Hand-over after the site visit.

The buyer is a robot integrator who is equipping a job shop that welds long steel frames in small batches. A fixed arm can't reach the ends, and welders there are scarce. They want a six-axis collaborative welding arm on a linear track, with its own table, ready to connect. If it works, we expect 60 systems a year.

**What it must do**
- Carry 10 kg at the flange, torch included, at 1300 mm reach. No arm joint slower than 120°/s.
- Travel at least 1.9 m along the track at 250 mm/s.
- Find a seam start again within 0.5 mm.
- Hold any pose with the power off. Emergency stop of category 1, IEC 60204-1.

**What it must fit**
- A bay of 3.3 × 1.6 m under a 3.2 m ceiling. Only the arm and the overhead torch hose, with whatever carries it, may reach beyond the bay.
- The arm's foot between 1.05 and 1.35 m above the floor, to reach over their benches.
- Their wire feeder travels with the arm: 29 kg with a full spool, 230 mm wide, four M6 threads at 90 × 190 mm.
- Their torch is held by its 32 mm neck. Tool face to ISO 9409-1-50-4-M6.
- The torch hose hangs overhead and follows the torch. It weighs 60 N with its balancer. Someone will pull on it: allow 250 N downward in all.
- The integrator's cabinet gives 48 V DC for the arm and 230 V for the track.

**Site**
- Indoors, with spatter and grinding dust. Welding current must not find its way through the arm.
- It comes off the lorry in one lift, 600 kg at most.
- One technician must be able to take out any joint's drive on site without upsetting the other joints' zero.

**Cost**
Works cost of 32,000 euros, without cabinet, welding source, feeder and torch.

# The design

**Loads that size everything**

1. **The stretched arm is the worst case.** With the wrist turned outward, the tool face lies √(120² + 115²) = 166 mm beyond the first wrist axis, so 1351 mm from the shoulder axis. Ten kilograms there make 10 × 9.81 × 1.351 = 133 N m. With the arm's own weight I estimate just under 281 N m at the shoulder, 123 at the elbow and 20 at the wrist.

**Moving 150 kg along 2 m of spatter**

2. **A toothed belt drives the carriage.** A 25 mm ball screw with 10 mm lead would need 1500 rpm, far above its whirling speed at this length. A rack needs grease along its whole length, and dust sticks to it.
   - Pulley: 20 teeth of 10 mm give 200 mm a turn. A 3000 rpm servo through 40:1 gives 75 rpm, so 250 mm/s.
   - Force: 2.4 N m × 40 / 0.0318 m = 3.0 kN before losses. The drive is limited to 1 kN continuous and 2 kN peak; a start takes about 250 N.
   - The servo lies across the track's end, so the drive adds only 135 mm to the length, apart from its cable plugs.

3. **Four blocks run on two size 25 rails, 159 mm apart.** The shoulder's 433 N m peak, tilting across the corners, puts 433 / 0.226 = 1.9 kN on a block, the feeder adds about 0.8 kN, and the mast with 250 N on its boom about 2.5 kN. Each is rated at 26.5 kN. The rails lie against milled shoulders on 6063 extrusions, which are dowelled to four steel feet.

4. **A fixed stainless lid covers the track.** Bellows would fold up at the ends and use travel. The saddle passes under the lid, and side cheeks carry the deck round it with 10 mm to spare a side. Two acetal strips on the saddle support the lid as they pass.

**An arm that comes apart at any joint**

5. **Three joint sizes serve six axes.** Large reducers throughout would simplify stock, but each weighs 4.4 kg against 1.0 kg for the small one. Three in the wrist would add 10 kg, or about 120 N m at the shoulder.

| | J1, J2 | J3 | J4–J6 |
|---|---|---|---|
| Estimated need, N m | 281 | 123 | 20 |
| Reducer, continuous / peak | 281 / 433 | 140 / 204 | 24 / 54 |
| Motor × 100 at 75% | 292 | 150 | 27 |
| Brake × 100 | 400 | 180 | 40 |
| Speed, °/s | 120 | 180 | 180 |

   The strain wave reducers contain crossed roller bearings, from which I expect 580, 258 and 124 N m of tilt, still to be confirmed.

6. **Each drive is a cartridge.** Reducer, motor, brake, encoders and control board are built on the bench and enter the housing from the output side. Twelve screws hold them, driven through a slanted opening under the cap. Screws from outside would sit in the spatter. Encoders on both motor and output see the joint's true angle, and a two-pin gauge sets its zero. Two dowels in each housing clock its cartridge, so that a joint parted for access goes back to its zero. The screws' clearance alone would let J1 turn by 0.5 mm either way at 66 mm radius, or 10 mm at full stretch. The dowels' reamed holes, with 0.01 mm of play, leave 0.01 × 1351 / 66 = 0.2 mm.

7. **Castings turn the corners; tubes span the lengths.** Housings, base and elbow are sand-cast A356, aged to T6. The upper arm is a 127 × 2.5 mm tube of 6061. At 433 N m it sees 433,000 / 29,800 mm³ = 14.5 MPa, so stiffness and joint diameters set its size. The forearm tube is 95 × 2.5 mm.

8. **The cost aim rules out moulds and dies for the arm.** Sixty systems need only 120 large, 60 medium and 180 small caps a year, so they are laser-sintered PA12. Castings use sand patterns, and most steel parts are laser-cut.

**Keeping welding current out**

9. **The arm stands on an insulated plate.** Laminate separates the aluminium adapter from the deck, and bushes insulate its four M8 screws. At 8 kN each these hold 4 × 8 × 0.15 × 127 mm = 610 N m by friction, above the 433 N m peak. If the laminate creeps, two 8 mm dowels from the deck and two from the adapter take over: 433 / 0.19 m = 2.3 kN each, 32 MPa on the laminate. A second laminate plate lies between adapter and base, but steel screws and dowels bridge it, so only the lower one insulates. The torch is clamped on its plastic body, and the return clamp goes on the work itself.

**Feeder, hose and cables that travel along**

10. **The feeder rides on the carriage, tilted 58°.** Beside the track it would need a wire conduit as long as the travel. Tilted, its outlet points up toward the overhead hose.

11. **A mast and free-swinging boom carry the hose.** The boom's axis is 2.88 m above the floor. A 250 N pull at 1.2 m, plus the boom's weight, makes about 332 N m: 430 MPa in the 20 mm pivot, about 70 MPa in the boom's 40 mm square tube, and about 90 MPa in the mast's when the boom points over its corner. The pivot is therefore hardened and tempered 42CrMo4, good for about 750 MPa; mild steel would yield. Its sharp shoulder still needs a radius, and its weld to the boom a procedure that neither cracks nor softens it.

12. **One chain feeds everything on the carriage.** It carries the arm cable, welding cable, gas, feeder control and earth. Inside the arm, wires run from board to board through hollow joints. A separate line feeds brakes and gate drivers, so the safety relay can remove it after the controlled stop. The arm's logic and the track's brake need 24 V, 0.3 + 0.5 = 0.8 A, which the cabinet doesn't give. A 2.5 A supply therefore comes in the box; the integrator fits it in the cabinet and feeds it from the 230 V.

**Making**

- Table: S235 tube and plate, sawn or laser-cut, welded, painted.
- Feet, end plates, saddle, deck: laser-cut S235, then drilled; feet, end plates and saddle are also milled.
- Beams: extruded, with sole, rail seat and shoulder milled.
- Side sheets, tray, boxes, lid: laser-cut and folded.
- Housings, base, elbow: sand-cast, machined, painted.
- Shafts, carriers, output flanges, cable tubes, bands: turned.
- Bought: reducers, frameless motors, brakes, bearings, encoder rings, rails, belt, gearbox, servo, chain.

**Assembly and service**

1. Weld and paint table, cradle, mast and boom.
2. Dowel the beams to the feet, fit the rails, screw the bed to the table and shim it level.
3. Fit blocks, side sheets, end plates, pulleys and servo. Lay the belt into its open clamp, close it from above, then fit the saddle.
4. Fit lid, deck, end boxes, tray, lifting eyes and chain.
5. Press two dowels into each empty housing and screw it to its neighbour, then insert its tested cartridge, band and power board.
6. Plug the wires, close the caps, and set the arm on its adapter.
7. Add feeder, mast, boom and torch.

For service, remove one cap, the power board and any heat sink, then twelve screws. The cartridge draws out on the link that it turns.

**Check against the brief**

| Target | Verdict |
|---|---|
| 10 kg, torch included | To be tested. J2 has no continuous reserve when stretched out, and accelerates on its peak rating. The arm has to be weighed first; above 281 N m it must get lighter or J2 a larger reducer |
| 1300 mm reach | Met: 615 + 570 + 120 = 1305 mm, shoulder axis to last wrist axis |
| 120°/s | J3 to J6 met by rating: 180°/s. J1 and J2 reach 2000 rpm / 100 = 120°/s only at a full 48 V; with the cables' loss worked out, they may need a faster winding |
| 1.9 m travel | Met: 2.14 m between buffers |
| 250 mm/s | Met at the servo's rated speed, without margin |
| 0.5 mm at seam start | To be tested; the track has no scale of its own |
| Pose held, category 1 stop | Brakes meet it by rating, at 1.4 times the load or more; stop to be tested |
| 3.3 × 1.6 m bay | Met: about 2.92 × 1.40 m, without arm, boom and the cables to the cabinet. Open for the guards, until their distance is worked out |
| 3.2 m ceiling | Met: 2.90 m at the boom, about 3.05 m at the torch with the arm stretched upward |
| Foot at 1.05–1.35 m | Met: 1.19 m |
| Feeder, torch, tool face | Met: four M6 screws at 90 × 190 mm, a 32 mm clamp, and four M6 threads on a 50 mm circle |
| Hose, 250 N | Load met by calculation in boom and mast, open in the pivot until shoulder and weld are settled; following the torch to be tested with the hose fitted |
| 48 V and 230 V supply | Voltages met: the arm's logic and the track's brake get their 24 V from the supply in the box, which is fed from the 230 V. Ask the buyer whether the cabinet gives 14 A at 48 V, and 30 A for a second |
| Spatter and grinding dust | To be tested. The arm's joints have seals and gaskets, but a slot about 18 mm high stays open along each side of the track for the saddle |
| No current through the arm | To be tested. The arm is insulated from deck and torch, but its earth wire remains a path, which a stray-current relay in the cabinet must watch |
| One lift, 600 kg | About 480 kg estimated; to be weighed and proof-lifted |
| Drive out on site | Met for motor, brake and encoders, and the reducers of J1, J3 and J6, with a hoist to hold the parted arm at J1 and J2: only the parted joint is zeroed again. To be tested for the reducers of J2, J4 and J5: to reach their link screws, one neighbouring joint is parted too, and its dowels must bring it back to its zero, within 0.2 mm at full stretch by calculation |
| 32,000 euros | Not costed; the parts list has to be priced before release. Served by shared joint sizes, sand castings, printed caps and laser-cut plate |

Drawbacks and hazards that stay open:
- The large reducers' life rating is 178 N m at 2000 rpm, so constant work at full stretch cuts the life of J2's to (178 / 281)³, a quarter, and that of J3's, rated at 87 N m, to about a third. The buyer has to tell us the duty.
- Near the home end the chain overhangs its tray by up to 300 mm, and that space must stay free.
- The feeder overhangs the table's edge by about 0.32 m. The carriage moves it and the chain with up to 2 kN, enough to crush someone, so the cell needs guards that stop the track before anyone is within reach; their distance has to be worked out.
- The arm's limits are in software, without hard stops. A fault could drive the arm into someone or close the elbow on a hand, so position, speed and force need safety-rated limits that stop the drives; whether a joint's encoders and control board suffice has to be worked out.
- The torch hose is not fitted yet.

**Open points**

The model that follows doesn't have these yet:
- Guards and safety-rated limits: no release without them.
- The torch hose with its balancer, and the 24 V supply.
- The radius at the boom pivot's shoulder, and room for it in the bush.

design.py (build123d, millimetres) builds the pieces and their assembly, and ends with product, the parts list, where each made piece names the folder of its shop programs. Its other words: bodies: what moves as one, the first standing still; joins: how the copies of a body hold; joints: a tree, each at 0 in the pose drawn; holds_by: the pair that keeps a setting, or hand, or load; stops: copies that meet at the end of a range; loops: pins that close a linkage; couples: gears, screws, belts and cables; order: each copy with the way it comes from, and how far; show: about six seconds of the product at work; limp: a chain's hinge; yearly: how many are made in a year; spec: the ratings, loads, sizes and flows of such a product; drives: what moves each axis; tools: tool points with their payload; unit: two parts of one bought reducer or screw; harnesses: wires and cables with their ends, holds and runs, cut to length. Part 1 of 5:

FILE: design.py
"""Six-axis welding cobot (10 kg, 1300 mm) on a covered belt track, with wire feeder, hose boom and table."""

import functools
from math import cos, radians, sin, tan

from build123d import *


class Sizes:
    def __init__(self, **sizes):
        vars(self).update(sizes)


UP = (Align.CENTER, Align.CENTER, Align.MIN)
DOWN = (Align.CENTER, Align.CENTER, Align.MAX)
PX, NX, PY, NY, PZ, NZ = (1, 0, 0), (-1, 0, 0), (0, 1, 0), (0, -1, 0), (0, 0, 1), (0, 0, -1)

# ---- Threads and fits
PITCH = {3: 0.5, 4: 0.7, 5: 0.8, 6: 1.0, 8: 1.25, 12: 1.75}
CLEAR = {3: 3.4, 4: 4.5, 5: 5.5, 6: 6.6, 8: 9, 12: 14}
CAP_HEAD = {3: 5.5, 4: 7, 5: 8.5, 6: 10, 8: 13, 12: 18}
BUTTON_HEAD = {3: 5.7, 4: 7.6, 5: 9.5, 6: 10.5}
KEY = {3: 2.5, 4: 3, 5: 4, 6: 5, 8: 6, 12: 10}
SUNK_HEAD = 2.24  # times the thread, ISO 10642
LEAD = 0.5  # lead-in chamfer
TIGHT = 0.012  # a bearing's seat: k5 on a shaft, N7 in a bore
DOWEL_TIGHT = 0.02  # a dowel's hole is reamed so much under size in the piece that keeps it
SLIP = 0.06  # play of a pilot or a bonded seat, off the shaft

# ---- Table
TABLE_L, TABLE_W, TABLE_H, TABLE_X = 2500, 1080, 900, -160
TOP_T, TUBE, TUBE_WALL, TUBE_R = 4, 50, 3, 5
PAD_D, PAD_T = 100, 8
STRETCHER_Z = 140
JOIST_Y, JOIST_ACCESS = 440, 22  # two more joists, to each side of the middle; holes that pass the heads of the track's screws
RETURN_X, RETURN_EYE = -500, 3  # where the work clamp is parked on the far joist; thickness of its cable's lug
WORK_CLAMP = Sizes(w=26, gap=56, throat=43, jaw=14, back=30, spindle=12, spindle_l=50, bar=(6, 70))

# ---- Track: x across from its middle, y from the near end plate's outer face
TRACK_L, PLATE_T = 2480, 20
BED_L = TRACK_L - 2 * PLATE_T
FOOT_T, FOOT_W, FOOT_LEFT, FOOT_RIGHT, FOOT_R = 11.5, 110, -338, 230, 12
FOOT_Y = (55, 840, 1640, 2425)
EYE_X, EYE_THREAD, ANCHOR_Y = 200, 12.5, 38
LEFT_EYE_X, LONG_FOOT_LEFT = -380, -405  # on the middle feet, behind the tray and over a joist: the four eyes stand round the centre of mass
FOOT_BOLT_X, FOOT_SCREW_Y, BEAM_DOWEL = (-170, 35), 20, (6, 20)
BED_Z = TABLE_H + FOOT_T
BEAM_W, BEAM_H, BEAM_WALL, BEAM_CROWN, BEAM_X = 45, 86, 5, 8, 79.5
BEAM_PORTS, BEAM_SPINE, BEAM_SPINE_H = (25, 61), 14, 32
BEAM_SHOULDER, BEAM_STOCK = 4, 1  # sole, rail seat and the shoulder that the rail is pushed against are milled
RAIL_W, RAIL_H, RAIL_PITCH, RAIL_HOLE, RAIL_SINK = 23, 22, 60, 7, (11, 9)  # size 25 profile rail, ISO 12090-1
RAIL_Y = [RAIL_PITCH * k for k in range(-20, 21)]
BLOCK_W, BLOCK_L, BLOCK_H, BLOCK_HOLES, BLOCK_PORT, BLOCK_Y = 48, 84, 40, 35, 35, 80
RAIL_Z = BED_Z + BEAM_H
SHEET_T, BEND_R = 2, 3
SIDE_X, SIDE_OUT, SIDE_LOW, SIDE_STEP, SIDE_H = BEAM_X + BEAM_W / 2, 21, 1, 77, 123
SIDE_SCREWS = [(595 * k, z) for k in range(-2, 3) for z in (16, 62)]
PLATE_STEPS = ((104, 80), (123, 121), (175, 218))  # half width, and the height that it runs to
PLATE_R = 10
BUFFER_X, BUFFER_Z, BUFFER_D, BUFFER_H = 160, 201, 30, 25
SENSOR_Z, SENSOR_D = 202, 18
SENSOR_NOSE = 15  # set by its nut: it trips 2 to 5 before the buffers, which then give 10 before the deck is at its nose
EARTH_AT, EARTH_Y, EARTH_LUG = (162, 150), -5, 1.5  # earth screws on the far plate and on the deck
COVER_W, COVER_T, COVER_TOP, COVER_LIP, COVER_TAB_W, COVER_TAB_H = 280, 2, 160, 19, 240, 26
COVER_RIB_W = 100  # a channel under the cover: 400 N in its middle make 80 MPa
COVER_SCREWS, COVER_SCREW_Z, COVER_RELIEF = [53 * k for k in range(-2, 3)], 174, 6
BOX_W, BOX_H, BOX_L, BOX_NOTCH = 166, 112, 135, 84
TRAY_X, TRAY_W, TRAY_H, TRAY_SCREW_X = -275, 126, 68, 50
TRAY_LIP, TRAY_FLARE = 18, 30  # the walls' tops are bent outward, to lead the chain in

# ---- Belt drive: AT10 belt, 20 teeth, 200 mm a turn
PULLEY_TEETH, PULLEY_D, PULLEY_W, PULLEY_RIM = 20, 61.8, 40, 68
BELT_PITCH, BELT_W, BELT_T = 10, 32, 2
PULLEY_Y = 70  # out from each end plate
WINDOW = (44, 84)
FORK_X, FORK_T, FORK_H, FORK_L = 37.5, 20, 90, BOX_L - SHEET_T
FORK_BOLT_Z, BOX_SCREW_Z, TENSION = 30, 26.5, 20
SHAFT_D, COLLAR_D = 20, 25
PULLEY_BEARING = (SHAFT_D, 42, 12)  # 6004
FORK_IN, FORK_OUT = FORK_X - FORK_T / 2, FORK_X + FORK_T / 2
SPACER_L = FORK_IN - PULLEY_W / 2
DRIVE_KEY = (6, 32, 3.5)  # DIN 6885: width, length, depth in the shaft
CIRCLIP_D, CIRCLIP_T, CIRCLIP_GROOVE = 19, 1.2, 1.3  # DIN 471, 20
BELL_D, BELL_BORE, BELL_L, BELL_FLOOR, BELL_FLANGE, BELL_FLANGE_T = 80, 70, 112, 10, 114, 14
BELL_PILOT, BELL_PCD, BELL_ACCESS = 37, 53, 12
COUPLING_D, COUPLING_L, COUPLING_HUB, COUPLING_AT = 65, 90, 35, 16
GEARBOX_PILOT, GEARBOX_PCD, GEARBOX_L, GEARBOX_RATIO = 80, 100, 140, 40
SERVO_W, SERVO_PILOT, SERVO_PCD, SERVO_SHAFT, SERVO_L = 80, 70, 90, 19, 190  # 750 W servo flange
SERVO_SOCKETS = (95, 165)

# ---- Carriage
CAR_W, CAR_L, CAR_Y = 350, 250, 2305
SADDLE_T, SADDLE_Z = 12, RAIL_Z + BLOCK_H
LAND_H, LAND_X = 3, (BLOCK_W / 2 - BEAM_X, BEAM_X - BLOCK_W / 2 - 1)  # left between the milled block seats: the left blocks lie against it
CHEEK_T, CHEEK_H, CHEEK_Y = 25, 70, (-95, 0, 95)
CHEEK_X = (CAR_W - CHEEK_T) / 2
APRON_T, APRON_H, APRON_X, APRON_Y = 12, 30, (-130, 130), 117
CLAMP_W, CLAMP_L, CLAMP_T, CLAMP_PLATE_T, CLAMP_HOLES, CLAMP_HANGERS = 60, 160, 10, 15, (44, 110), (44, 50)
BELT_Z = SADDLE_Z - LAND_H - CLAMP_T - BELT_T - PULLEY_D / 2
GLIDE_X, GLIDE_W, GLIDE_L, GLIDE_H, GLIDE_Y = 114, 20, 200, 20, (-70, 70)
NIPPLE_D, NIPPLE_L, NIPPLE_THREAD, GREASE_WAY = 8, 30, 5.5, 3
DECK_T, DECK_LEFT, DECK_BACK, DECK_STEP = 15, -670, 205, -400
DECK_Z = SADDLE_Z + SADDLE_T + CHEEK_H
DECK_TOP = DECK_Z + DECK_T
ADAPTER_W, ADAPTER_T, INSULATOR_T, ADAPTER_R = 220, 15, 18, 4
ADAPTER_BOLT_W = 180  # four M8 beside the base, at 8 kN: 24 MPa on the bushes' flanges, and 600 N m by friction
DECK_DOWELS, INSULATED_PIN = (160, 340), 9  # two pins from the deck and two from the adapter go so far into the lower insulator
INSULATING_BUSH = (8.4, 11.8, 14, 24, 3)  # bore, outside, length under the flange, flange, its thickness
WASHERS = {3: (3.2, 7, 0.5), 4: (4.3, 9, 0.8), 5: (5.3, 10, 1), 8: (8.4, 24, 2), 12: (13, 20, 2)}  # ISO 7089; M8: ISO 7093; M12: ISO 7092
TRAVEL = (PLATE_T + BUFFER_H + CAR_L / 2 - CAR_Y, TRACK_L - PLATE_T - BUFFER_H - CAR_L / 2 - CAR_Y)

# ---- Energy chain
CHAIN_W, CHAIN_H, CHAIN_PITCH, CHAIN_WALL, CHAIN_BAR, CHAIN_PIN = 90, 45, 56, 7, 4, 12
CHAIN_LINKS, CHAIN_BEND, CHAIN_CAMBER = 32, 33, 1  # degrees a link, in the bend and in the upper run
CHAIN_Y, CHAIN_SPAN, CHAIN_SCREW_X, CHAIN_SCREW_Y, CHAIN_COMB_Y = 1110, 1040, 30, 44, 64
CHAIN_LINES = {"arm": (-29, 11), "control": (-15, 9), "gas": (0, 10), "power": (16, 13.3), "earth": (31, 9.5)}  # place across the chain, and diameter

# ---- Feeder cradle, mast and boom
SLOPE, SLOPE_TOP, SLOPE_L, CRADLE_T = 58, (-462, 1476), 390, 6
SLOPE_WINDOW = (-190, 250, 100)  # middle, length, width
FEEDER_SCREWS, SPARE_HOLES = ([(x, y) for x in row for y in (-95, 95)] for row in ((-50, -140), (-22, -78)))
CRADLE_X, CRADLE_L, CRADLE_BOLTS = -560, 210, [(x, y) for x in (0, 85) for y in (-100, 100)]
GUSSET_Y, GUSSET_HEEL, GUSSET_TOE, GUSSET_PEAK = 62, -655, -505, -527
MAST_X, MAST_Y, MAST, MAST_WALL, MAST_R, MAST_L = -512, 165, 40, 3, 4, 1535
MAST_FOOT, MAST_BOLTS = (200, 80, 10), (160, 50)
STAY = (75, 85, 25, 350)  # width and height at the foot, width and height at the top
HEAD_W, HEAD_T, SWIVEL_W, SWIVEL_BOLTS = 92, 15, 86, 64
SLEEVE_D, SLEEVE_L, SLEEVE_COLLAR, SLEEVE_COLLAR_H = 33, 80, 50, 10
BUSH, BUSH_TIGHT = (20, 26, 20, 32, 3), 0.05  # bore, outside, length, flange, its thickness; s7 in H7
PIN_COLLAR_H, PIN_PLUG_L = 5, 40
STUB_H, BOOM_L, BOOM_HEADING = 150, 1200, 63
HANGER_FROM, HANGER_L, HANGER_H, HANGER_SLOT = 300, 880, 50, (790, 26)

# ---- Wire feeder: x along its base toward the outlet, z up from the base
FEEDER_W, INLET_L = 230, 30
FEEDER_NOSE = [(58, 0), (66, 145), (55, 221), (28, 287), (-9, 340), (-42, 356)]
FEEDER_BACK = [(-42, 356), (-152, 358), (-165, 300), (-180, 45), (-420, 45), (-430, 0), (58, 0)]
DOOR_NOSE = [(28, 24), (33, 143), (23, 215), (1, 272), (-34, 318)]
DOOR_BACK = [(-34, 318), (-52, 318), (-55, 345), (-136, 347), (-136, 22), (28, 24)]
SPOOL_AT, SPOOL_D, SPOOL_W, SPOOL_BORE, DRUM_D = (-368, 222), 300, 100, 52, 326
DRUM_R, DRUM_RIB_W, DRUM_RIB_H, DRUM_CATCH = 22, 50, 5, 122  # the spool cover's rounded rim, its rib, and the angle of its catch
FEEDER_INLETS = {"power": (-280, 30), "gas": (-250, 0), "control": (-280, -28)}

SWITCH_PLUG, SUPPLY_PLUG, TOOL_PLUG = (16, 45, 12), (28, 66, 23), (11, 26, 8)  # diameter, length, thread

# ---- Arm
UPPER_ARM, FOREARM, RATIO = 615, 570, 100
POSE = (-6, 0, 92, -12, 17, 0)  # degrees, J1 to J6
BASE_D, BASE_H, BASE_LIP, BASE_WALL, BASE_PCD = 212, 96, 12, 7, 190
BASE_NECK, BASE_SCALLOP, BASE_COLUMN, BASE_DOWELS = 84, 22, 36, (70, 250)
SOCKET_Z, SOCKET_X, SOCKET_BOSS, SOCKET_THREAD = 42, 106, 40, 25
LINK_WALL, PLUG_L, HEAD_RIM = 2.5, 14, 6
SEAM_CORD, SEAM_GAP = 4, 3.2  # the black rings at both ends of the upper arm, squeezed by a fifth
MARK_D, MARK_AT = 2, 4  # a hole on each side of a joint's band: a two-pin gauge in both sets its zero
CONE_RIM, CONE_H = 12, 50
ELBOW_Z, ELBOW_X, ELBOW_PORT, ELBOW_WALL, ELBOW_SOCKET, ELBOW_BLEND = 58, 90, 105, 5, 30, 5
LID_AT, LID_H, LID_FLOOR, LID_PCD, LID_RIM, LID_LUG = 14, 18, 5, 100, 9, 12
CAP_WALL, CAP_SLANT, CAP_SEAT, CAP_BOSS, CAP_WELL = 2.5, 10, 12, 11, 8
LIP_SEAT, LIP_DEPTH, LIP_T = 0.8, 2, 1.6  # a cap's lip sits in the housing's milled mouth, and takes knocks off the posts
LIP_PLAY, LIP_LEAD, MOUTH_LEAD = 0.45, 0.6, 0.3  # a side: 0.25 for the print, 0.05 for its paint, 0.1 for the mouth; lead-ins of lip and mouth
CAP_HOLE = 4.5  # wide, so that the cap's screws pass no side load to the posts
GASKET_T, GASKET_GAP = 3, 2  # closed-cell foam, squeezed by a third
CORD, CORD_GROOVE, CORD_DEPTH = 1.5, 2, 1.15  # the O-ring of a band, squeezed by 23%
SEAL_TIGHT = 0.3  # of a lip seal's ribbed outside
FLANGE_L, FLANGE_D, FLANGE_BORE, FLANGE_PCD, TOOL_PLATE_T, TOOL_SOCKET_Z = 39, 102, 86, 93, 6, 27
TOOL_BOARD = Sizes(rear="Small", d=76, hole=24, post_pcd=54, hub_r=26, ledge=7, turn=60)
ISO_D, ISO_PCD, ISO_PILOT, ISO_PIN, ISO_BOSS = 63, 50, 31.5, 6, 5  # ISO 9409-1-50-4-M6
TOOL_Z = FLANGE_L + TOOL_PLATE_T + ISO_BOSS
GUIDE_D, GUIDE_H = 88, 20  # hand-guiding force sensor
GUIDE_ANGLES, GUIDE_PIN_ANGLE = [22.5 + 90 * k for k in range(4)], 247.5  # its tool face is ISO 9409-1-50-4-M6 too, turned clear of its own screws
WEDGE_H, WEDGE_ANGLE, WEDGE_SEAT, WEDGE_SCREW_X = 19, 17, 4, (-10, 10)
WEDGE_DOWELS, WEDGE_DOWEL = [(21, -10), (9, 20)], (5, 16)
TORCH_PIN, TORCH_PIN_OUT = (4, 14), 4  # clocks the torch in its clamp
BAR_W, BAR_T, BAR_BACK, TORCH_X, TORCH_NECK, BAR_CAP, BAR_SLIT, BAR_SCREW_Y = 54, 28, 24, 142, 32, 30, 1, 21.5
TORCH_D, TORCH_BEND, TORCH_KNEE, TORCH_TIP = 48, 17, 130, 105

# ---- Joint modules: z runs from the face of the link that a joint turns toward its cap; x toward its side port
BOARD_T, BOARD_GAP, RING_T, RING_GAP, BEARING_W = 1.6, 8, 2.5, 1.3, 7  # each ring is set by a feeler, 0.4 off its reading chip
RING_HUB, RING_WALL, RING_SCREW_Z, RING_FLAT = 7, 3, 4.6, 0.4  # a set screw on a flat, at 0.05 N m and locked, holds the output's ring, so that the board under it can be changed
TUBE_BEARING_W, TUBE_PLAY = 4, 0.01  # a bearing in the rotor shaft's end centres the cable tube beside the output's ring; g6
POSTS, WIRE_EYE, CLIP_H = (60, 180, 300), (-7, 0, 5.6), 9
TIE_POST, TIE_POST_X, BOARD_TIE = 20, 53, (30, -12)  # posts on a large carrier and on a small power board, to which the bus from the side port is tied
LINK_ANGLES = [a for a in range(0, 360, 30) if a % 180]  # ten screws hold a link, two more the output flange
CLOCK_ANGLES = (90, 270)  # two dowels in a housing, between the cartridge's screws, clock its carrier and so the joint's zero
GEAR_ANGLES, RING_SEAT = range(15, 360, 30), 2  # twelve screws hold a cartridge; their seat is milled so deep into the back of the housing's ring
DOWEL_ANGLE, HEADER_ANGLE, LEAD_ANGLE, BRAKE_ANGLE, HUB_ANGLE, LEAD_HOLE = 105, 205, 120, 152, 250, 8
SINK_W, SINK_TIP, SINK_LEG, SINK_SHELF, SINK_FLAT = 40, 37, 47, 3, 43  # a bridge's heat sink: width; radii of its shelf's tip and its leg; the shelf's thickness; the flat on a medium carrier
SINK_PAD, SINK_GAP, SINK_SCREW_Y = (11, 38, 2), 2.4, (-9, 9)  # the transistors, 1 high, squeeze the pad by 30%
BIG_REAR = dict(rear="Large", tail=30, tail_bore=22, key=(4, 12, 2.5), bearing=42, tube=20, tube_bore=17, tube_bearing=27, brake_d=90, brake_t=17, brake_ear=2,
                brake_post=20, post_pcd=82, ring_d=56, control_d=92, power_d=106, power_hole=34, header_r=36, socket_r=32, hub_r=36, coil_r=46)
SMALL_REAR = dict(rear="Small", tail=20, tail_bore=13.5, key=(3, 6, 1.8), bearing=32, tube=12, tube_bore=9.5, tube_bearing=18, brake_d=66, brake_t=9, brake_ear=2,
                  brake_post=12, post_pcd=58, ring_d=34.5, control_d=66, power_d=78, power_hole=24, header_r=25, socket_r=20.5, hub_r=27, coil_r=27.5)


def module(**sizes):
    """A joint's sizes, with the stations along its axis."""
    j = Sizes(**sizes)
    j.seat = j.flange_t + j.gear_front
    j.shoulder = j.seat + j.carrier_flange
    j.ring_end = j.shoulder + j.ring_l
    j.gear_end = j.seat + j.gear_back
    j.input_end = j.seat + j.input_back
    j.hub_end = j.input_end + j.hub_l
    j.stack_start = j.input_end + j.stack_at
    j.stack_end = j.stack_start + j.stack
    j.wall_start = j.stack_end + j.winding + 2
    j.carrier_end = j.wall_start + BEARING_W + 1
    j.key_z = j.carrier_end + 1 + j.key[1] / 2
    j.control_z = j.carrier_end + j.brake_ear + j.brake_post
    j.rotor_ring_z = j.control_z - RING_GAP - RING_T
    j.shaft_end = j.rotor_ring_z + RING_T
    j.output_ring_z = j.control_z + BOARD_T + RING_GAP
    j.tube_end = j.output_ring_z + RING_HUB + 1
    j.power_z = j.control_z + BOARD_T + BOARD_GAP
    j.post_end = j.power_z + BOARD_T + j.cap_post
    j.length = j.post_end + CAP_SEAT
    return j


LARGE = module(name="Large", d=170, port_d=166, port_z=108, port_x=95, seam=6, cap_low=58, cap_angle=41, nose=24, blend=12,
               wall=5, port_wall=9, pad=13, pilot=50, ring_l=17, flange_t=10, seal=(105, 125, 8), cap_post=30, bus_d=6.6, lead_way=14, sink_back=57, sink_screw=30,
               size=32, gear_d=147, gear_flange=11, gear_pcd=132, m=5, gear_body=115, gear_front=25, gear_back=32.5, gear_bore=36, gear_shaft=44,
               out_d=97, out_pcd=72, input_d=54, input_pcd=45, input_m=4, input_back=39.5, gear_screw=30, tube_screw=25, link_screw=30, flange_screw=16, dowel_l=16,
               carrier_d=122, carrier_flange=4, motor_can=120, motor_d=115, stack=25, stack_at=3.5, winding=6.5, air_d=87, rotor_bore=72, rim=2.8, slots=24, poles=28, hub_l=16,
               life=178, rated=281, peak=433, speed=120, motor_nm=3.9, rpm=2000, amps=15, brake_nm=4, gear_grams=(3060, 900, 400), motor_grams=(549, 370, 367), **BIG_REAR)
MEDIUM = module(name="Medium", d=130, port_d=127, port_z=94, port_x=71, seam=5, cap_low=54, cap_angle=40, nose=18, blend=9,
                wall=4.5, port_wall=7, pad=10.5, pilot=40, ring_l=15, flange_t=9, seal=(85, 100, 7), cap_post=16, bus_d=5.3, lead_way=14, sink_back=51, sink_screw=14,
                size=25, gear_d=115, gear_flange=9, gear_pcd=102, m=4, gear_body=90, gear_front=21, gear_back=27.5, gear_bore=29, gear_shaft=35,
                out_d=76, out_pcd=57, input_d=45, input_pcd=38, input_m=3, input_back=33.5, gear_screw=25, tube_screw=20, link_screw=25, flange_screw=14, dowel_l=14,
                carrier_d=94, carrier_flange=3, motor_can=91, motor_d=85, stack=20, stack_at=3, winding=5.5, air_d=63, rotor_bore=51, rim=2.2, slots=18, poles=20, hub_l=21,
                life=87, rated=140, peak=204, speed=180, motor_nm=2, rpm=3000, amps=11.5, brake_nm=1.8, gear_grams=(1428, 420, 200), motor_grams=(252, 205, 170), **BIG_REAR)
SMALL = module(name="Small", d=98, port_d=95, port_z=65, port_x=55, seam=4, cap_low=40.5, cap_angle=41, nose=12, blend=6,
               wall=4, port_wall=4, pad=5, pilot=28, ring_l=11, flange_t=7, seal=(60, 72, 7), cap_post=12, bus_d=3.5, lead_way=11, sink_back=None,
               size=17, gear_d=84, gear_flange=7, gear_pcd=74, m=3, gear_body=64, gear_front=20, gear_back=28.5, gear_bore=19, gear_shaft=24,
               out_d=54, out_pcd=40, input_d=33, input_pcd=26.5, input_m=3, input_back=35.5, gear_screw=20, tube_screw=16, link_screw=16, flange_screw=12, dowel_l=10,
               carrier_d=68, carrier_flange=3, motor_can=66, motor_d=60, stack=10, stack_at=4, winding=4.5, air_d=43, rotor_bore=33, rim=1.8, slots=18, poles=20, hub_l=16,
               life=24, rated=24, peak=54, speed=180, motor_nm=0.36, rpm=4000, amps=4, brake_nm=0.4, gear_grams=(680, 200, 120), motor_grams=(68, 70, 54), **SMALL_REAR)
AIR_GAP = 0.6
UPPER_TUBE_L = UPPER_ARM - LARGE.port_x - MEDIUM.port_x - CONE_H - HEAD_RIM
FOREARM_TUBE_L = FOREARM - ELBOW_X + ELBOW_SOCKET - SMALL.port_x - LINK_WALL


# ======== Features that many pieces share

def polar(r, angle, z=0):
    return (r * cos(radians(angle)), r * sin(radians(angle)), z)


def circle(pcd, angles, z=0):
    return [polar(pcd / 2, a, z) for a in angles]


def corners(w, l, z=0, x=0, y=0):
    return [(x + i * w / 2, y + k * l / 2, z) for i, k in ((-1, -1), (1, -1), (1, 1), (-1, 1))]


def facing(point, out):
    """A place whose z points along out."""
    return Plane(point, z_dir=out).location


def drilled(d, at, out, depth, **more):
    """A set of like holes: their mouths, the way out of them, and their depth."""
    return Sizes(**{**dict(d=d, at=at, out=out, depth=depth, through=True, pitch=0, bore=None, sink=0, ream=False, pointed=False), **more})


def cleared(m, at, out, depth):
    return drilled(CLEAR[m], at, out, depth)


def counterbored(m, at, out, depth, sunk=None):
    return drilled(CLEAR[m], at, out, depth, bore=(CAP_HEAD[m] + 1, sunk or m))


def countersunk(m, at, out, depth):
    return drilled(CLEAR[m], at, out, depth, sink=SUNK_HEAD * m)


def tapped(m, at, out, depth, through=False, pitch=None):
    return drilled(m, at, out, depth, through=through, pitch=pitch or PITCH[m])


def reamed(d, at, out, depth, **more):
    return drilled(d, at, out, depth, ream=True, **more)


def pressed(d, at, out, depth, **more):
    return reamed(d - DOWEL_TIGHT, at, out, depth, **more)


def cut_holes(*sets):
    """Cuts sets of holes in the part that is being built."""
    for h in sets:
        with Locations(*[facing(p, h.out) for p in h.at]):
            if h.pitch and not h.through:  # the tap drill runs three pitches further
                Cylinder((h.d - h.pitch) / 2, h.depth + 3 * h.pitch, align=DOWN, mode=Mode.SUBTRACT)
            Cylinder(h.d / 2, h.depth, align=DOWN, mode=Mode.SUBTRACT)
            if h.bore:
                Cylinder(h.bore[0] / 2, h.bore[1], align=DOWN, mode=Mode.SUBTRACT)
            if h.pointed:
                with Locations((0, 0, -h.depth)):
                    Cone(0, h.d / 2, 0.3 * h.d, align=DOWN, mode=Mode.SUBTRACT)
            if h.sink:
                Cone(h.d / 2, h.sink / 2, (h.sink - h.d) / 2, align=DOWN, mode=Mode.SUBTRACT)


def contour(steps):
    """(radius, z) points of a turned contour from (diameter, z) corners; a third number chamfers that corner."""
    points = []
    for k, (d, z, *edge) in enumerate(steps):
        here = Vector(d / 2, z)
        ways = [(Vector(steps[k + n][0] / 2, steps[k + n][1]) - here).normalized() * edge[0] for n in (-1, 1 - len(steps))] if edge else [Vector()]
        points += [((here + w).X, (here + w).Y) for w in ways]
    return points


def half_section(steps):
    with BuildSketch(Plane.XZ) as half:
        Polygon(*contour(steps), align=None)
    return half.sketch


def folded(points, t, plane):
    """The section of a bent sheet, from the corners of its middle line."""
    line = [Vector(p) for p in points]
    left = [Vector(), *[Vector(PZ).cross(b - a).normalized() * (t / 2) for a, b in zip(line, line[1:])], Vector()]
    sides = [[p + (left[i] + left[i + 1]) * (k / (1 + left[i].dot(left[i + 1]) / (t / 2) ** 2)) for i, p in enumerate(line)] for k in (-1, 1)]
    with BuildSketch(plane) as strip:
        Polygon(*sides[0], *reversed(sides[1]), align=None)
        for i in range(1, len(line) - 1):
            inner = left[i].cross(left[i + 1]).Z > 0
            for side, radius in ((sides[inner], BEND_R), (sides[not inner], BEND_R + t)):
                fillet(strip.vertices().sort_by_distance(side[i])[0], radius)
    return strip.sketch


def square_tube(w, wall, r, length):
    with BuildPart() as tube:
        with BuildSketch():
            RectangleRounded(w, w, r)
            RectangleRounded(w - 2 * wall, w - 2 * wall, r - wall, mode=Mode.SUBTRACT)
        extrude(amount=length)
    return tube.part


def ring(bore, outside, length):
    with BuildPart() as part:
        Cylinder(outside / 2, length, align=UP)
        Hole(bore / 2)
    return part.part


# ======== Table

LEG_L, LONG_RAIL_L, CROSS_RAIL_L = TABLE_H - TOP_T - PAD_T, TABLE_L - 2 * TUBE, TABLE_W - 2 * TUBE
JOISTS = ((TUBE - TABLE_L) / 2, -JOIST_Y, JOIST_Y, (TABLE_L - TUBE) / 2)  # one under each foot
TOP_HOLES = cleared(12, [(x - TABLE_X, y, TOP_T) for y in JOISTS for x in FOOT_BOLT_X], PZ, TOP_T)
EYES = [(EYE_X, FOOT_Y[0]), *[(LEFT_EYE_X, TRACK_L / 2 + y) for y in JOISTS[1:3]], (EYE_X, FOOT_Y[-1])]
TOP_EYES = cleared(12, [(x - TABLE_X, y - TRACK_L / 2, TOP_T) for x, y in EYES], PZ, TOP_T)
JOIST_BOLTS, *JOIST_WAYS = (drilled(d, [(k * TUBE / 2, 0, x - TABLE_X + CROSS_RAIL_L / 2) for x in row], (k, 0, 0), TUBE_WALL)
                            for row in (FOOT_BOLT_X, [LEFT_EYE_X]) for d, k in ((CLEAR[12], -1), (JOIST_ACCESS, 1)))


def make_table_leg():
    return square_tube(TUBE, TUBE_WALL, TUBE_R, LEG_L)


def make_long_rail():
    return square_tube(TUBE, TUBE_WALL, TUBE_R, LONG_RAIL_L)


def make_cross_rail():
    return square_tube(TUBE, TUBE_WALL, TUBE_R, CROSS_RAIL_L)


def make_joist():
    with BuildPart() as joist:
        add(make_cross_rail())
        cut_holes(JOIST_BOLTS, *JOIST_WAYS)
    return joist.part


def make_table_pad():
    with BuildPart() as pad:
        Cylinder(PAD_D / 2, PAD_T, align=UP)
        Hole(CLEAR[12] / 2)  # vents the leg
    return pad.part


def make_table_top():
    with BuildPart() as top:
        with BuildSketch():
            RectangleRounded(TABLE_W, TABLE_L, TUBE_R)
        extrude(amount=TOP_T)
        cut_holes(TOP_HOLES, TOP_EYES)
    return top.part


# ======== Track

FOOT_BOLT_Y = TRACK_L / 2 - FOOT_Y[0] + JOISTS[0]
FOOT_BOLTS = tapped(12, [(x, y, FOOT_T) for x in FOOT_BOLT_X for y in (-FOOT_BOLT_Y, FOOT_BOLT_Y)], PZ, FOOT_T, through=True)  # the pair over the joist is used
FOOT_SCREWS = counterbored(6, corners(2 * BEAM_X, 2 * FOOT_SCREW_Y), NZ, FOOT_T, 6.5)
FOOT_PINS = pressed(BEAM_DOWEL[0], [(x, 0, FOOT_T) for x in (-BEAM_X, BEAM_X)], PZ, FOOT_T)
FOOT_TRAY = tapped(6, [(TRAY_X + x, 0, FOOT_T) for x in (-TRAY_SCREW_X, TRAY_SCREW_X)], PZ, FOOT_T, through=True)
FOOT_EYE = cleared(12, [(EYE_X, 0, FOOT_T)], PZ, FOOT_T)
FOOT_LEFT_EYE = cleared(12, [(LEFT_EYE_X, y, FOOT_T) for y in (-FOOT_BOLT_Y, FOOT_BOLT_Y)], PZ, FOOT_T)
FOOT_HOLES = [FOOT_PINS, FOOT_TRAY, FOOT_BOLTS, FOOT_EYE]


def foot_outline(left):
    with BuildSketch() as outline:
        with Locations(((left + FOOT_RIGHT) / 2, 0)):
            RectangleRounded(FOOT_RIGHT - left, FOOT_W, FOOT_R)
        with Locations((EYE_X, -ANCHOR_Y), (EYE_X, ANCHOR_Y)):
            Circle(CLEAR[12] / 2, mode=Mode.SUBTRACT)
    return outline.sketch


def make_foot():
    with BuildPart() as foot:
        extrude(foot_outline(FOOT_LEFT), FOOT_T)
        cut_holes(FOOT_SCREWS, *FOOT_HOLES)
    return foot.part


def make_long_foot():
    with BuildPart() as foot:
        extrude(foot_outline(LONG_FOOT_LEFT), FOOT_T)
        cut_holes(FOOT_SCREWS, *FOOT_HOLES, FOOT_LEFT_EYE)
    return foot.part


BEAM_RAIL = tapped(6, [(0, y, BEAM_H) for y in RAIL_Y], PZ, 13.5)
BEAM_SOLE = [tapped(6, [(0, y + k * FOOT_SCREW_Y - TRACK_L / 2, 0) for y in FOOT_Y for k in (-1, 1)], NZ, 13),
             reamed(BEAM_DOWEL[0], [(0, y - TRACK_L / 2, 0) for y in FOOT_Y], NZ, BEAM_DOWEL[1] / 2, through=False)]
BEAM_HOLES = [tapped(5, [(BEAM_W / 2, y, z) for y, z in SIDE_SCREWS], PX, BEAM_WALL, through=True),
              tapped(8, [(0, -BED_L / 2, z) for z in BEAM_PORTS], NY, 22),
              tapped(8, [(0, BED_L / 2, z) for z in BEAM_PORTS], PY, 22)]


def beam_section(stock=0):
    """With stock: as extruded."""
    with BuildSketch(Plane.XZ) as section:
        with Locations((0, (BEAM_WALL + BEAM_H - BEAM_CROWN) / 2)):
            Rectangle(BEAM_W - 2 * BEAM_WALL, BEAM_H - BEAM_WALL - BEAM_CROWN)
        with Locations((0, 0), (0, BEAM_H)):  # spines for the screw ports
            Rectangle(BEAM_SPINE, 2 * BEAM_SPINE_H, mode=Mode.SUBTRACT)
        void = fillet(section.vertices(), 3)
        side, edge, seat, top = BEAM_W / 2, RAIL_W / 2 - stock, BEAM_H + stock, BEAM_H + BEAM_SHOULDER
        Polygon((-side, -stock), (side, -stock), (side, top), (edge, top), (edge, seat), (-side, seat), align=None, mode=Mode.REPLACE)
        add(void, mode=Mode.SUBTRACT)
        with Locations(*[(0, z) for z in BEAM_PORTS]):
            Circle((8 - PITCH[8]) / 2, mode=Mode.SUBTRACT)
    return section.sketch


def make_beam():
    with BuildPart() as beam:
        extrude(beam_section(), BED_L / 2, both=True)
        cut_holes(BEAM_RAIL, *BEAM_SOLE, *BEAM_HOLES)
    return beam.part


# End plates: y up from the feet, z out of the outer face
PLATE_BOLTS = counterbored(8, [(x, z, PLATE_T) for x in (-BEAM_X, BEAM_X) for z in BEAM_PORTS], PZ, PLATE_T, 9)
PLATE_FORKS = cleared(8, corners(2 * FORK_X, 2 * FORK_BOLT_Z, PLATE_T, y=BELT_Z - BED_Z), PZ, PLATE_T)
PLATE_BUFFERS = cleared(8, [(x, BUFFER_Z, PLATE_T) for x in (-BUFFER_X, BUFFER_X)], PZ, PLATE_T)
PLATE_COVER = tapped(5, [(x, COVER_SCREW_Z, PLATE_T) for x in COVER_SCREWS], PZ, PLATE_T, through=True)
PLATE_SENSOR = tapped(SENSOR_D, [(0, SENSOR_Z, PLATE_T)], PZ, PLATE_T, through=True, pitch=1)
PLATE_EARTH = tapped(6, [(*EARTH_AT, PLATE_T)], PZ, PLATE_T, through=True)
PLATE_HOLES = [PLATE_BOLTS, PLATE_FORKS, PLATE_BUFFERS, PLATE_COVER]


def end_plate_outline():
    heights = [0] + [h for _, h in PLATE_STEPS]
    right = [(x, heights[k + n]) for k, (x, _) in enumerate(PLATE_STEPS) for n in (0, 1)]
    with BuildSketch() as outline:
        Polygon(*right, *[(-x, y) for x, y in reversed(right)], align=None)
        fillet(outline.vertices().group_by(Axis.Y)[-1], PLATE_R)
        with Locations((0, BELT_Z - BED_Z)):
            RectangleRounded(*WINDOW, PLATE_R, mode=Mode.SUBTRACT)
    return outline.sketch


def make_far_plate():
    with BuildPart() as plate:
        extrude(end_plate_outline(), PLATE_T)
        cut_holes(*PLATE_HOLES, PLATE_EARTH)
    return plate.part


def make_near_plate():
    with BuildPart() as plate:
        extrude(end_plate_outline(), PLATE_T)
        cut_holes(*PLATE_HOLES, PLATE_SENSOR)
    return plate.part


SIDE_LINE = [(SHEET_T / 2, SIDE_LOW), (SHEET_T / 2, SIDE_STEP), (SIDE_OUT - SHEET_T / 2, SIDE_STEP), (SIDE_OUT - SHEET_T / 2, SIDE_H)]
SIDE_HOLES = cleared(5, [(SHEET_T, y, z) for y, z in SIDE_SCREWS], PX, SHEET_T)


def make_side_sheet():
    with BuildPart() as side:
        extrude(folded(SIDE_LINE, SHEET_T, Plane.XZ), BED_L / 2 - LEAD, both=True)
        cut_holes(SIDE_HOLES)
    return side.part


def channel(width, height, t):
    """The middle line of a U whose back lies on 0."""
    return [((t - width) / 2, height), ((t - width) / 2, t / 2), ((width - t) / 2, t / 2), ((width - t) / 2, height)]


COVER_HOLES = [cleared(5, [(x, k * (BED_L / 2 - COVER_T), COVER_SCREW_Z - COVER_TOP + COVER_T) for x in COVER_SCREWS], (0, -k, 0), COVER_T) for k in (-1, 1)]


def make_top_cover():
    with BuildPart() as cover:
        extrude(folded(channel(COVER_W, COVER_T - COVER_LIP, COVER_T), COVER_T, Plane.XZ), BED_L / 2 - COVER_RELIEF, both=True)
        extrude(folded(channel(BED_L, COVER_T + COVER_TAB_H, COVER_T), COVER_T, Plane.YZ), COVER_TAB_W / 2, both=True)
        cut_holes(*COVER_HOLES)
    return cover.part


def make_cover_rib():
    with BuildPart() as rib:
        extrude(folded(channel(COVER_RIB_W, COVER_LIP - COVER_T, COVER_T), COVER_T, Plane.XZ), BED_L / 2 - COVER_RELIEF, both=True)
    return rib.part


TRAY_HOLES = cleared(6, [(x, y - TRACK_L / 2, SHEET_T) for y in FOOT_Y for x in (-TRAY_SCREW_X, TRAY_SCREW_X)], PZ, SHEET_T)
CLINCH_HOLE = 8.7  # M6 self-clinching nut
TRAY_CHAIN = drilled(CLINCH_HOLE, [(x, CHAIN_Y + CHAIN_SCREW_Y - TRACK_L / 2, SHEET_T) for x in (-CHAIN_SCREW_X, CHAIN_SCREW_X)], PZ, SHEET_T)


def make_chain_tray():
    x, z = (TRAY_W - SHEET_T) / 2 + TRAY_LIP * sin(radians(TRAY_FLARE)), TRAY_H + TRAY_LIP * cos(radians(TRAY_FLARE))
    with BuildPart() as tray:
        extrude(folded([(-x, z), *channel(TRAY_W, TRAY_H, SHEET_T), (x, z)], SHEET_T, Plane.XZ), TRACK_L / 2, both=True)
        cut_holes(TRAY_HOLES, TRAY_CHAIN)
    return tray.part


# End boxes: the face lies on z = 0, the walls run toward the end plate
BOX_HOLES = cleared(6, corners(2 * FORK_X, 2 * BOX_SCREW_Z), NZ, SHEET_T)


def make_idler_box():
    with BuildPart() as box:
        extrude(folded(channel(BOX_W, BOX_L - LEAD, SHEET_T), SHEET_T, Plane.XZ), BOX_H / 2 - SHEET_T, both=True)
        cut_holes(BOX_HOLES)
    return box.part


def make_drive_box():
    with BuildPart() as box:
        add(make_idler_box())
        with BuildSketch(Plane.YZ):  # slips over the bell
            with Locations((0, BOX_L)):
                SlotCenterToCenter(2 * PULLEY_Y, BOX_NOTCH, rotation=90)
        extrude(amount=-BOX_W, mode=Mode.SUBTRACT)
    return box.part


def make_box_lid():
    with BuildPart() as lid:
        with BuildSketch() as outline:
            Rectangle(BOX_W, BOX_L - LEAD, align=(Align.CENTER, Align.MIN))
            fillet(outline.vertices().group_by(Axis.Y)[0], BEND_R + SHEET_T)
        extrude(amount=SHEET_T)
    return lid.part


# Pulley cheeks: x out from the end plate, z from the outer face to the inner one
FORK_ROOT = tapped(8, [(0, y, FORK_T / 2) for y in (-FORK_BOLT_Z, FORK_BOLT_Z)], NX, 18)
FORK_TIP = tapped(6, [(FORK_L, y, FORK_T / 2) for y in (-BOX_SCREW_Z, BOX_SCREW_Z)], PX, 12)
TENSION_HOLE = counterbored(8, [(FORK_L, 0, FORK_T / 2)], PX, FORK_L - PULLEY_Y - TENSION / 2, 9)
FORK_BELL = tapped(5, [(PULLEY_Y + x, y, FORK_T) for x, y, _ in circle(BELL_PCD, range(45, 360, 90))], PZ, FORK_T, through=True)
AXLE_SLOT = SHAFT_D + 0.1


def make_idler_cheek():
    with BuildPart() as cheek:
        Box(FORK_L, FORK_H, FORK_T, align=(Align.MIN, Align.CENTER, Align.MIN))
        with BuildSketch():
            with Locations((PULLEY_Y, 0)):
                SlotCenterToCenter(TENSION, AXLE_SLOT)
        extrude(amount=FORK_T, mode=Mode.SUBTRACT)
        cut_holes(FORK_ROOT, FORK_TIP, TENSION_HOLE)
    return cheek.part


def make_drive_cheek():
    _, outside, width = PULLEY_BEARING
    with BuildPart() as cheek:
        Box(FORK_L, FORK_H, FORK_T, align=(Align.MIN, Align.CENTER, Align.MIN))
        with Locations((PULLEY_Y, 0, FORK_T)):
            CounterSinkHole((outside - TIGHT) / 2, outside / 2 + LEAD, width, 90)
            Hole(BELL_PILOT / 2)
        cut_holes(FORK_ROOT, FORK_TIP, FORK_BELL)
    return cheek.part


AXLE_COLLAR = PULLEY_W / 2 - PULLEY_BEARING[2]
SEAT_D = SHAFT_D + TIGHT
IDLER_AXLE = [(0, -FORK_OUT), (SEAT_D, -FORK_OUT, 1), (SEAT_D, -AXLE_COLLAR), (COLLAR_D, -AXLE_COLLAR),
              (COLLAR_D, AXLE_COLLAR), (SEAT_D, AXLE_COLLAR), (SEAT_D, FORK_OUT, 1), (0, FORK_OUT)]
AXLE_HOLES = tapped(8, [(SEAT_D / 2, 0, z) for z in (-FORK_X, FORK_X)], PX, SEAT_D, through=True)


def make_idler_axle():
    with BuildPart() as axle:
        revolve(half_section(IDLER_AXLE), Axis.Z)
        cut_holes(AXLE_HOLES)
    return axle.part


BEARING_OUT = FORK_IN + PULLEY_BEARING[2]
SHAFT_END = FORK_OUT + COUPLING_AT + COUPLING_HUB
DRIVE_SHAFT = [(0, -BEARING_OUT - 5), (COLLAR_D, -BEARING_OUT - 5, LEAD), (COLLAR_D, -BEARING_OUT), (SEAT_D, -BEARING_OUT), (SEAT_D, SHAFT_END, 1), (0, SHAFT_END)]


def make_drive_shaft():
    width, length, depth = DRIVE_KEY
    with BuildPart() as shaft:
        revolve(half_section(DRIVE_SHAFT), Axis.Z)
        with Locations((0, 0, BEARING_OUT)):
            add(ring(CIRCLIP_D, COLLAR_D, CIRCLIP_GROOVE), mode=Mode.SUBTRACT)
        with BuildSketch(Plane.YZ.offset(SHAFT_D / 2 - depth)):
            SlotOverall(length, width, rotation=90)
        extrude(amount=width, mode=Mode.SUBTRACT)
    return shaft.part


PULLEY_SPACER = [(SHAFT_D + 0.2, 0), (COLLAR_D, 0), (COLLAR_D, SPACER_L, 0.3), (SHAFT_D + 0.2, SPACER_L, 0.3)]


def make_pulley_spacer():
    with BuildPart() as spacer:
        revolve(half_section(PULLEY_SPACER), Axis.Z)
    return spacer.part


BELL = [(30, -3), (BELL_PILOT - SLIP, -3, LEAD), (BELL_PILOT - SLIP, 0), (BELL_D, 0, LEAD), (BELL_D, BELL_L - BELL_FLANGE_T), (BELL_FLANGE, BELL_L - BELL_FLANGE_T, LEAD),
        (BELL_FLANGE, BELL_L, LEAD), (GEARBOX_PILOT, BELL_L, LEAD), (GEARBOX_PILOT, BELL_L - 4), (BELL_BORE, BELL_L - 4), (BELL_BORE, BELL_FLOOR), (30, BELL_FLOOR)]
BELL_SCREWS = cleared(5, circle(BELL_PCD, range(45, 360, 90)), NZ, BELL_FLOOR)
BELL_GEARBOX = tapped(6, circle(GEARBOX_PCD, range(0, 360, 90), BELL_L), PZ, BELL_FLANGE_T, through=True)
BELL_KEYHOLES = drilled(BELL_ACCESS, [(0, -BELL_D / 2, COUPLING_AT + z) for z in (COUPLING_HUB / 2, COUPLING_L - COUPLING_HUB / 2)], NY, BELL_FLOOR)


def make_bell():
    with BuildPart() as bell:
        revolve(half_section(BELL), Axis.Z)
        cut_holes(BELL_SCREWS, BELL_GEARBOX, BELL_KEYHOLES)
    return bell.part


# ======== Carriage

SADDLE_BLOCKS = cleared(6, [p for x, y, _ in corners(2 * BEAM_X, 2 * BLOCK_Y) for p in corners(BLOCK_HOLES, BLOCK_HOLES, SADDLE_T, x, y)], PZ, SADDLE_T)
SADDLE_CHEEKS = countersunk(8, [(x, y, 0) for x in (-CHEEK_X, CHEEK_X) for y in CHEEK_Y], NZ, SADDLE_T)
GREASE_Y = BLOCK_Y + BLOCK_PORT
NIPPLE_HOLES = [tapped(NIPPLE_D, [(k * CAR_W / 2, y, SADDLE_T / 2) for y in (-GREASE_Y, GREASE_Y)], (k, 0, 0), NIPPLE_D, pitch=1) for k in (-1, 1)]
GREASE_HOLES = [*[drilled(NIPPLE_D - 1, h.at, h.out, CAR_W / 2 - BEAM_X, through=False, pointed=True) for h in NIPPLE_HOLES],
                drilled(GREASE_WAY, corners(2 * BEAM_X, 2 * GREASE_Y), NZ, SADDLE_T / 2)]  # from each nipple to its block
SADDLE_BELT = countersunk(6, corners(*CLAMP_HANGERS, SADDLE_T), PZ, SADDLE_T + LAND_H)
SADDLE_HOLES = [SADDLE_BLOCKS, SADDLE_CHEEKS, *NIPPLE_HOLES, *GREASE_HOLES,
                tapped(5, [(x, y, SADDLE_T) for x in (-GLIDE_X, GLIDE_X) for y in GLIDE_Y], PZ, SADDLE_T, through=True)]


def plate_outline(w, l, r, hole=0):
    with BuildSketch() as outline:
        RectangleRounded(w, l, r)
        if hole:
            Circle(hole / 2, mode=Mode.SUBTRACT)
    return outline.sketch


def saddle_outline():
    return plate_outline(CAR_W, CAR_L, 2)


def make_saddle():
    with BuildPart() as saddle:
        extrude(saddle_outline(), SADDLE_T)
        with Locations((sum(LAND_X) / 2, 0)):
            Box(LAND_X[1] - LAND_X[0], CAR_L, LAND_H, align=DOWN)
        cut_holes(SADDLE_BELT, *SADDLE_HOLES)
    return saddle.part


CLAMP_SCREWS = countersunk(6, corners(*CLAMP_HOLES, CLAMP_T), PZ, CLAMP_T)
CLAMP_THREADS = tapped(6, corners(*CLAMP_HANGERS, CLAMP_T), PZ, CLAMP_T, through=True)


def make_belt_block():
    with BuildPart() as block:
        Box(CLAMP_W, CLAMP_L, CLAMP_T, align=UP)
        cut_holes(CLAMP_SCREWS, CLAMP_THREADS)
    return block.part


CHEEK_HOLES = [tapped(8, [(0, y, z) for y in CHEEK_Y], out, 16) for z, out in ((0, NZ), (CHEEK_H, PZ))]


def make_carriage_cheek():
    with BuildPart() as cheek:
        Box(CHEEK_T, CAR_L, CHEEK_H, align=UP)
        cut_holes(*CHEEK_HOLES)
    return cheek.part


APRON_L = CAR_W - 2 * CHEEK_T - 1
APRON_HOLES = tapped(6, [(x, 0, APRON_H) for x in APRON_X], PZ, 13)


def make_apron():
    with BuildPart() as apron:
        Box(APRON_L, APRON_T, APRON_H, align=UP)
        cut_holes(APRON_HOLES)
    return apron.part


GLIDE_HOLES = counterbored(5, [(0, y, GLIDE_H) for y in GLIDE_Y], PZ, GLIDE_H, 8)


def make_glide_strip():
    with BuildPart() as strip:
        with BuildSketch(Plane.YZ):
            Trapezoid(GLIDE_L + GLIDE_H, GLIDE_H, 45, align=(Align.CENTER, Align.MIN))  # its ramps lift the cover
        extrude(amount=GLIDE_W / 2, both=True)
        cut_holes(GLIDE_HOLES)
    return strip.part


CHAIN_Z = BED_Z + SHEET_T + CHAIN_H / 2
CHAIN_END = (CHAIN_SPAN, DECK_TOP + CHAIN_H / 2 - CHAIN_Z)


def chain_pins(headings):
    """(y, z) of each pivot, from the fixed end."""
    pins = [(0, 0)]
    for heading in headings:
        pins.append((pins[-1][0] - CHAIN_PITCH * cos(radians(heading)), pins[-1][1] + CHAIN_PITCH * sin(radians(heading))))
    return pins

def chain_headings(travel=0):
    """Each link's heading with the carriage so far on: flat in the tray, round the bend, and arched back to the deck."""
    lying, rise = -travel / (2 * CHAIN_PITCH), 160
    for _ in range(60):
        headings = [max(0, min(CHAIN_BEND * (k - lying), rise + CHAIN_CAMBER * k)) for k in range(CHAIN_LINKS)]
        y, z = chain_pins(headings)[-1]
        lying += (y - CHAIN_END[0] - travel) / (2 * CHAIN_PITCH)
        rise += (z - CHAIN_END[1]) / CHAIN_LINKS
    return headings


def chain_bends(travel=0):
    headings = chain_headings(travel)
    return [b - a for a, b in zip([0] + headings, headings)]


DECK_CHEEKS = countersunk(8, [(x, y, DECK_T) for x in (-CHEEK_X, CHEEK_X) for y in CHEEK_Y], PZ, DECK_T)
DECK_APRONS = countersunk(6, [(x, y, DECK_T) for x in APRON_X for y in (-APRON_Y, APRON_Y)], PZ, DECK_T)
DECK_CHAIN = tapped(6, [(TRAY_X + x, CHAIN_Y + CHAIN_END[0] + CHAIN_SCREW_Y - CAR_Y, DECK_T) for x in (-CHAIN_SCREW_X, CHAIN_SCREW_X)], PZ, DECK_T, through=True)
DECK_EARTH = tapped(6, [(TRAY_X + CHAIN_LINES["earth"][0], EARTH_Y, DECK_T)], PZ, DECK_T, through=True)
DECK_PINS = pressed(8, circle(BASE_PCD, DECK_DOWELS, DECK_T), PZ, DECK_T)
DECK_HOLES = [DECK_CHEEKS, DECK_APRONS, DECK_CHAIN, DECK_EARTH, DECK_PINS,
              tapped(8, corners(ADAPTER_BOLT_W, ADAPTER_BOLT_W, DECK_T) + [(CRADLE_X + x, y, DECK_T) for x, y in CRADLE_BOLTS] + corners(*MAST_BOLTS, DECK_T, MAST_X, MAST_Y), PZ, DECK_T, through=True)]


def deck_outline():
    with BuildSketch() as outline:
        Polygon((DECK_LEFT, -CAR_L / 2), (CAR_W / 2, -CAR_L / 2), (CAR_W / 2, CAR_L / 2), (DECK_STEP + DECK_BACK - CAR_L / 2, CAR_L / 2),
                (DECK_STEP, DECK_BACK), (DECK_LEFT, DECK_BACK), align=None)
        fillet(outline.vertices(), 3)
    return outline.sketch


def make_deck():
    with BuildPart() as deck:
        extrude(deck_outline(), DECK_T)
        cut_holes(*DECK_HOLES)
    return deck.part


BASE_BOLT_ANGLES = range(45, 360, 90)
INSULATOR_HOLES = [drilled(INSULATING_BUSH[3] + 2, corners(ADAPTER_BOLT_W, ADAPTER_BOLT_W, INSULATOR_T), PZ, INSULATOR_T),
                   cleared(8, circle(BASE_PCD, BASE_BOLT_ANGLES, INSULATOR_T), PZ, INSULATOR_T), reamed(8, circle(BASE_PCD, BASE_DOWELS + DECK_DOWELS, INSULATOR_T), PZ, INSULATOR_T)]
ADAPTER_BOLTS = drilled(INSULATING_BUSH[1] + 0.2, corners(ADAPTER_BOLT_W, ADAPTER_BOLT_W, ADAPTER_T), PZ, ADAPTER_T)
ADAPTER_HOLES = [ADAPTER_BOLTS, tapped(8, circle(BASE_PCD, BASE_BOLT_ANGLES, ADAPTER_T), PZ, ADAPTER_T, through=True), pressed(8, circle(BASE_PCD, BASE_DOWELS, ADAPTER_T), PZ, ADAPTER_T)]


def bush_steps(bore, outside, length, flange, thick):
    return [(bore, -length), (outside, -length, LEAD), (outside, 0), (flange, 0), (flange, thick), (bore, thick)]


def make_insulating_bush():  # keeps the adapter's screws from leading welding current into the arm
    return turned(bush_steps(*INSULATING_BUSH))


def make_insulator():
    with BuildPart() as plate:
        extrude(plate_outline(ADAPTER_W, ADAPTER_W, ADAPTER_R), INSULATOR_T)
        cut_holes(*INSULATOR_HOLES)
    return plate.part


def make_adapter():
    with BuildPart() as plate:
        extrude(plate_outline(ADAPTER_W, ADAPTER_W, ADAPTER_R), ADAPTER_T)
        cut_holes(*ADAPTER_HOLES)
    return plate.part


# ======== Cradle, mast and boom

CRADLE_HOLES = cleared(8, [(x, y, CRADLE_T) for x, y in CRADLE_BOLTS], PZ, CRADLE_T)
SLOPE_HOLES = cleared(6, [(x, y, 0) for x, y in FEEDER_SCREWS], NZ, CRADLE_T)


def make_cradle_base():
    with BuildPart() as base:
        extrude(plate_outline(CRADLE_L, CAR_L - 2, 6), CRADLE_T)
        cut_holes(CRADLE_HOLES)
    return base.part


def make_cradle_slope():
    middle, length, width = SLOPE_WINDOW
    with BuildPart() as slope:
        with BuildSketch():
            RectangleRounded(SLOPE_L, CAR_L - 2, 10, align=(Align.MAX, Align.CENTER))
            with Locations((middle, 0)):
                RectangleRounded(length, width, 15, mode=Mode.SUBTRACT)
            with Locations(*SPARE_HOLES):
                Circle(CLEAR[6] / 2, mode=Mode.SUBTRACT)
        extrude(amount=CRADLE_T)
        cut_holes(SLOPE_HOLES)
    return slope.part


def make_cradle_gusset():
    def under_slope(x):
        return (x - CRADLE_X, SLOPE_TOP[1] - CRADLE_T / cos(radians(SLOPE)) + (x - SLOPE_TOP[0]) * tan(radians(SLOPE)) - DECK_TOP - CRADLE_T)

    with BuildPart() as gusset:
        with BuildSketch():
            Polygon((GUSSET_HEEL - CRADLE_X, 0), (GUSSET_TOE - CRADLE_X, 0), under_slope(GUSSET_PEAK), under_slope(GUSSET_HEEL), align=None)
        extrude(amount=CRADLE_T)
    return gusset.part


MAST_FOOT_HOLES = cleared(8, corners(*MAST_BOLTS, MAST_FOOT[2]), PZ, MAST_FOOT[2])
HEAD_HOLES = tapped(8, corners(SWIVEL_BOLTS, SWIVEL_BOLTS, HEAD_T), PZ, HEAD_T, through=True)
SWIVEL_HOLES = cleared(8, HEAD_HOLES.at, PZ, HEAD_T)


def make_mast():
    return square_tube(MAST, MAST_WALL, MAST_R, MAST_L)


def make_mast_foot():
    with BuildPart() as foot:
        extrude(plate_outline(*MAST_FOOT[:2], 6, CLEAR[12]), MAST_FOOT[2])
        cut_holes(MAST_FOOT_HOLES)
    return foot.part


def make_mast_stay():
    foot_w, foot_h, top_w, top_h = STAY
    with BuildPart() as stay:
        with BuildSketch():
            Polygon((0, 0), (foot_w, 0), (foot_w, foot_h), (top_w, top_h), (0, top_h), align=None)
        extrude(amount=CRADLE_T)
    return stay.part


def make_mast_head():
    with BuildPart() as head:
        extrude(plate_outline(HEAD_W, HEAD_W, 8, MAST - 2 * MAST_WALL), HEAD_T)
        cut_holes(HEAD_HOLES)
    return head.part


def make_swivel_flange():
    with BuildPart() as flange:
        extrude(plate_outline(SWIVEL_W, SWIVEL_W, 10, SLEEVE_D + 0.4), HEAD_T)
        cut_holes(SWIVEL_HOLES)
    return flange.part


SWIVEL_SLEEVE = [(BUSH[1], -SLEEVE_L, LEAD), (SLEEVE_D, -SLEEVE_L, LEAD), (SLEEVE_D, 0), (SLEEVE_COLLAR, 0), (SLEEVE_COLLAR, SLEEVE_COLLAR_H, 2), (BUSH[1], SLEEVE_COLLAR_H, LEAD)]
PIN_GROOVE_Z = -SLEEVE_L - SLEEVE_COLLAR_H - 2 * BUSH[4] - 0.3 - CIRCLIP_GROOVE
PIN_PLUG = MAST - 2 * MAST_WALL - 0.4
SWIVEL_PIN = [(0, PIN_GROOVE_Z - 4), (BUSH[0] - SLIP, PIN_GROOVE_Z - 4, 1), (BUSH[0] - SLIP, 0), (MAST, 0), (MAST, PIN_COLLAR_H), (PIN_PLUG, PIN_COLLAR_H),
              (PIN_PLUG, PIN_COLLAR_H + PIN_PLUG_L, 1), (0, PIN_COLLAR_H + PIN_PLUG_L)]


def make_swivel_sleeve():
    with BuildPart() as sleeve:
        revolve(half_section(SWIVEL_SLEEVE), Axis.Z)
    return sleeve.part


def make_swivel_pin():
    with BuildPart() as pin:
        revolve(half_section(SWIVEL_PIN), Axis.Z)
        with Locations((0, 0, PIN_GROOVE_Z)):
            add(ring(CIRCLIP_D, COLLAR_D, CIRCLIP_GROOVE), mode=Mode.SUBTRACT)
    return pin.part


def mitred_tube(length):
    """The mitre passes through the axis at length, and leaves the -x wall the longer."""
    with BuildPart() as tube:
        add(square_tube(MAST, MAST_WALL, MAST_R, length + MAST))
        split(bisect_by=Plane((0, 0, length), z_dir=(1, 0, 1)), keep=Keep.BOTTOM)
    return tube.part


def make_boom_stub():
    return mitred_tube(STUB_H)


def make_boom():
    return mitred_tube(BOOM_L)
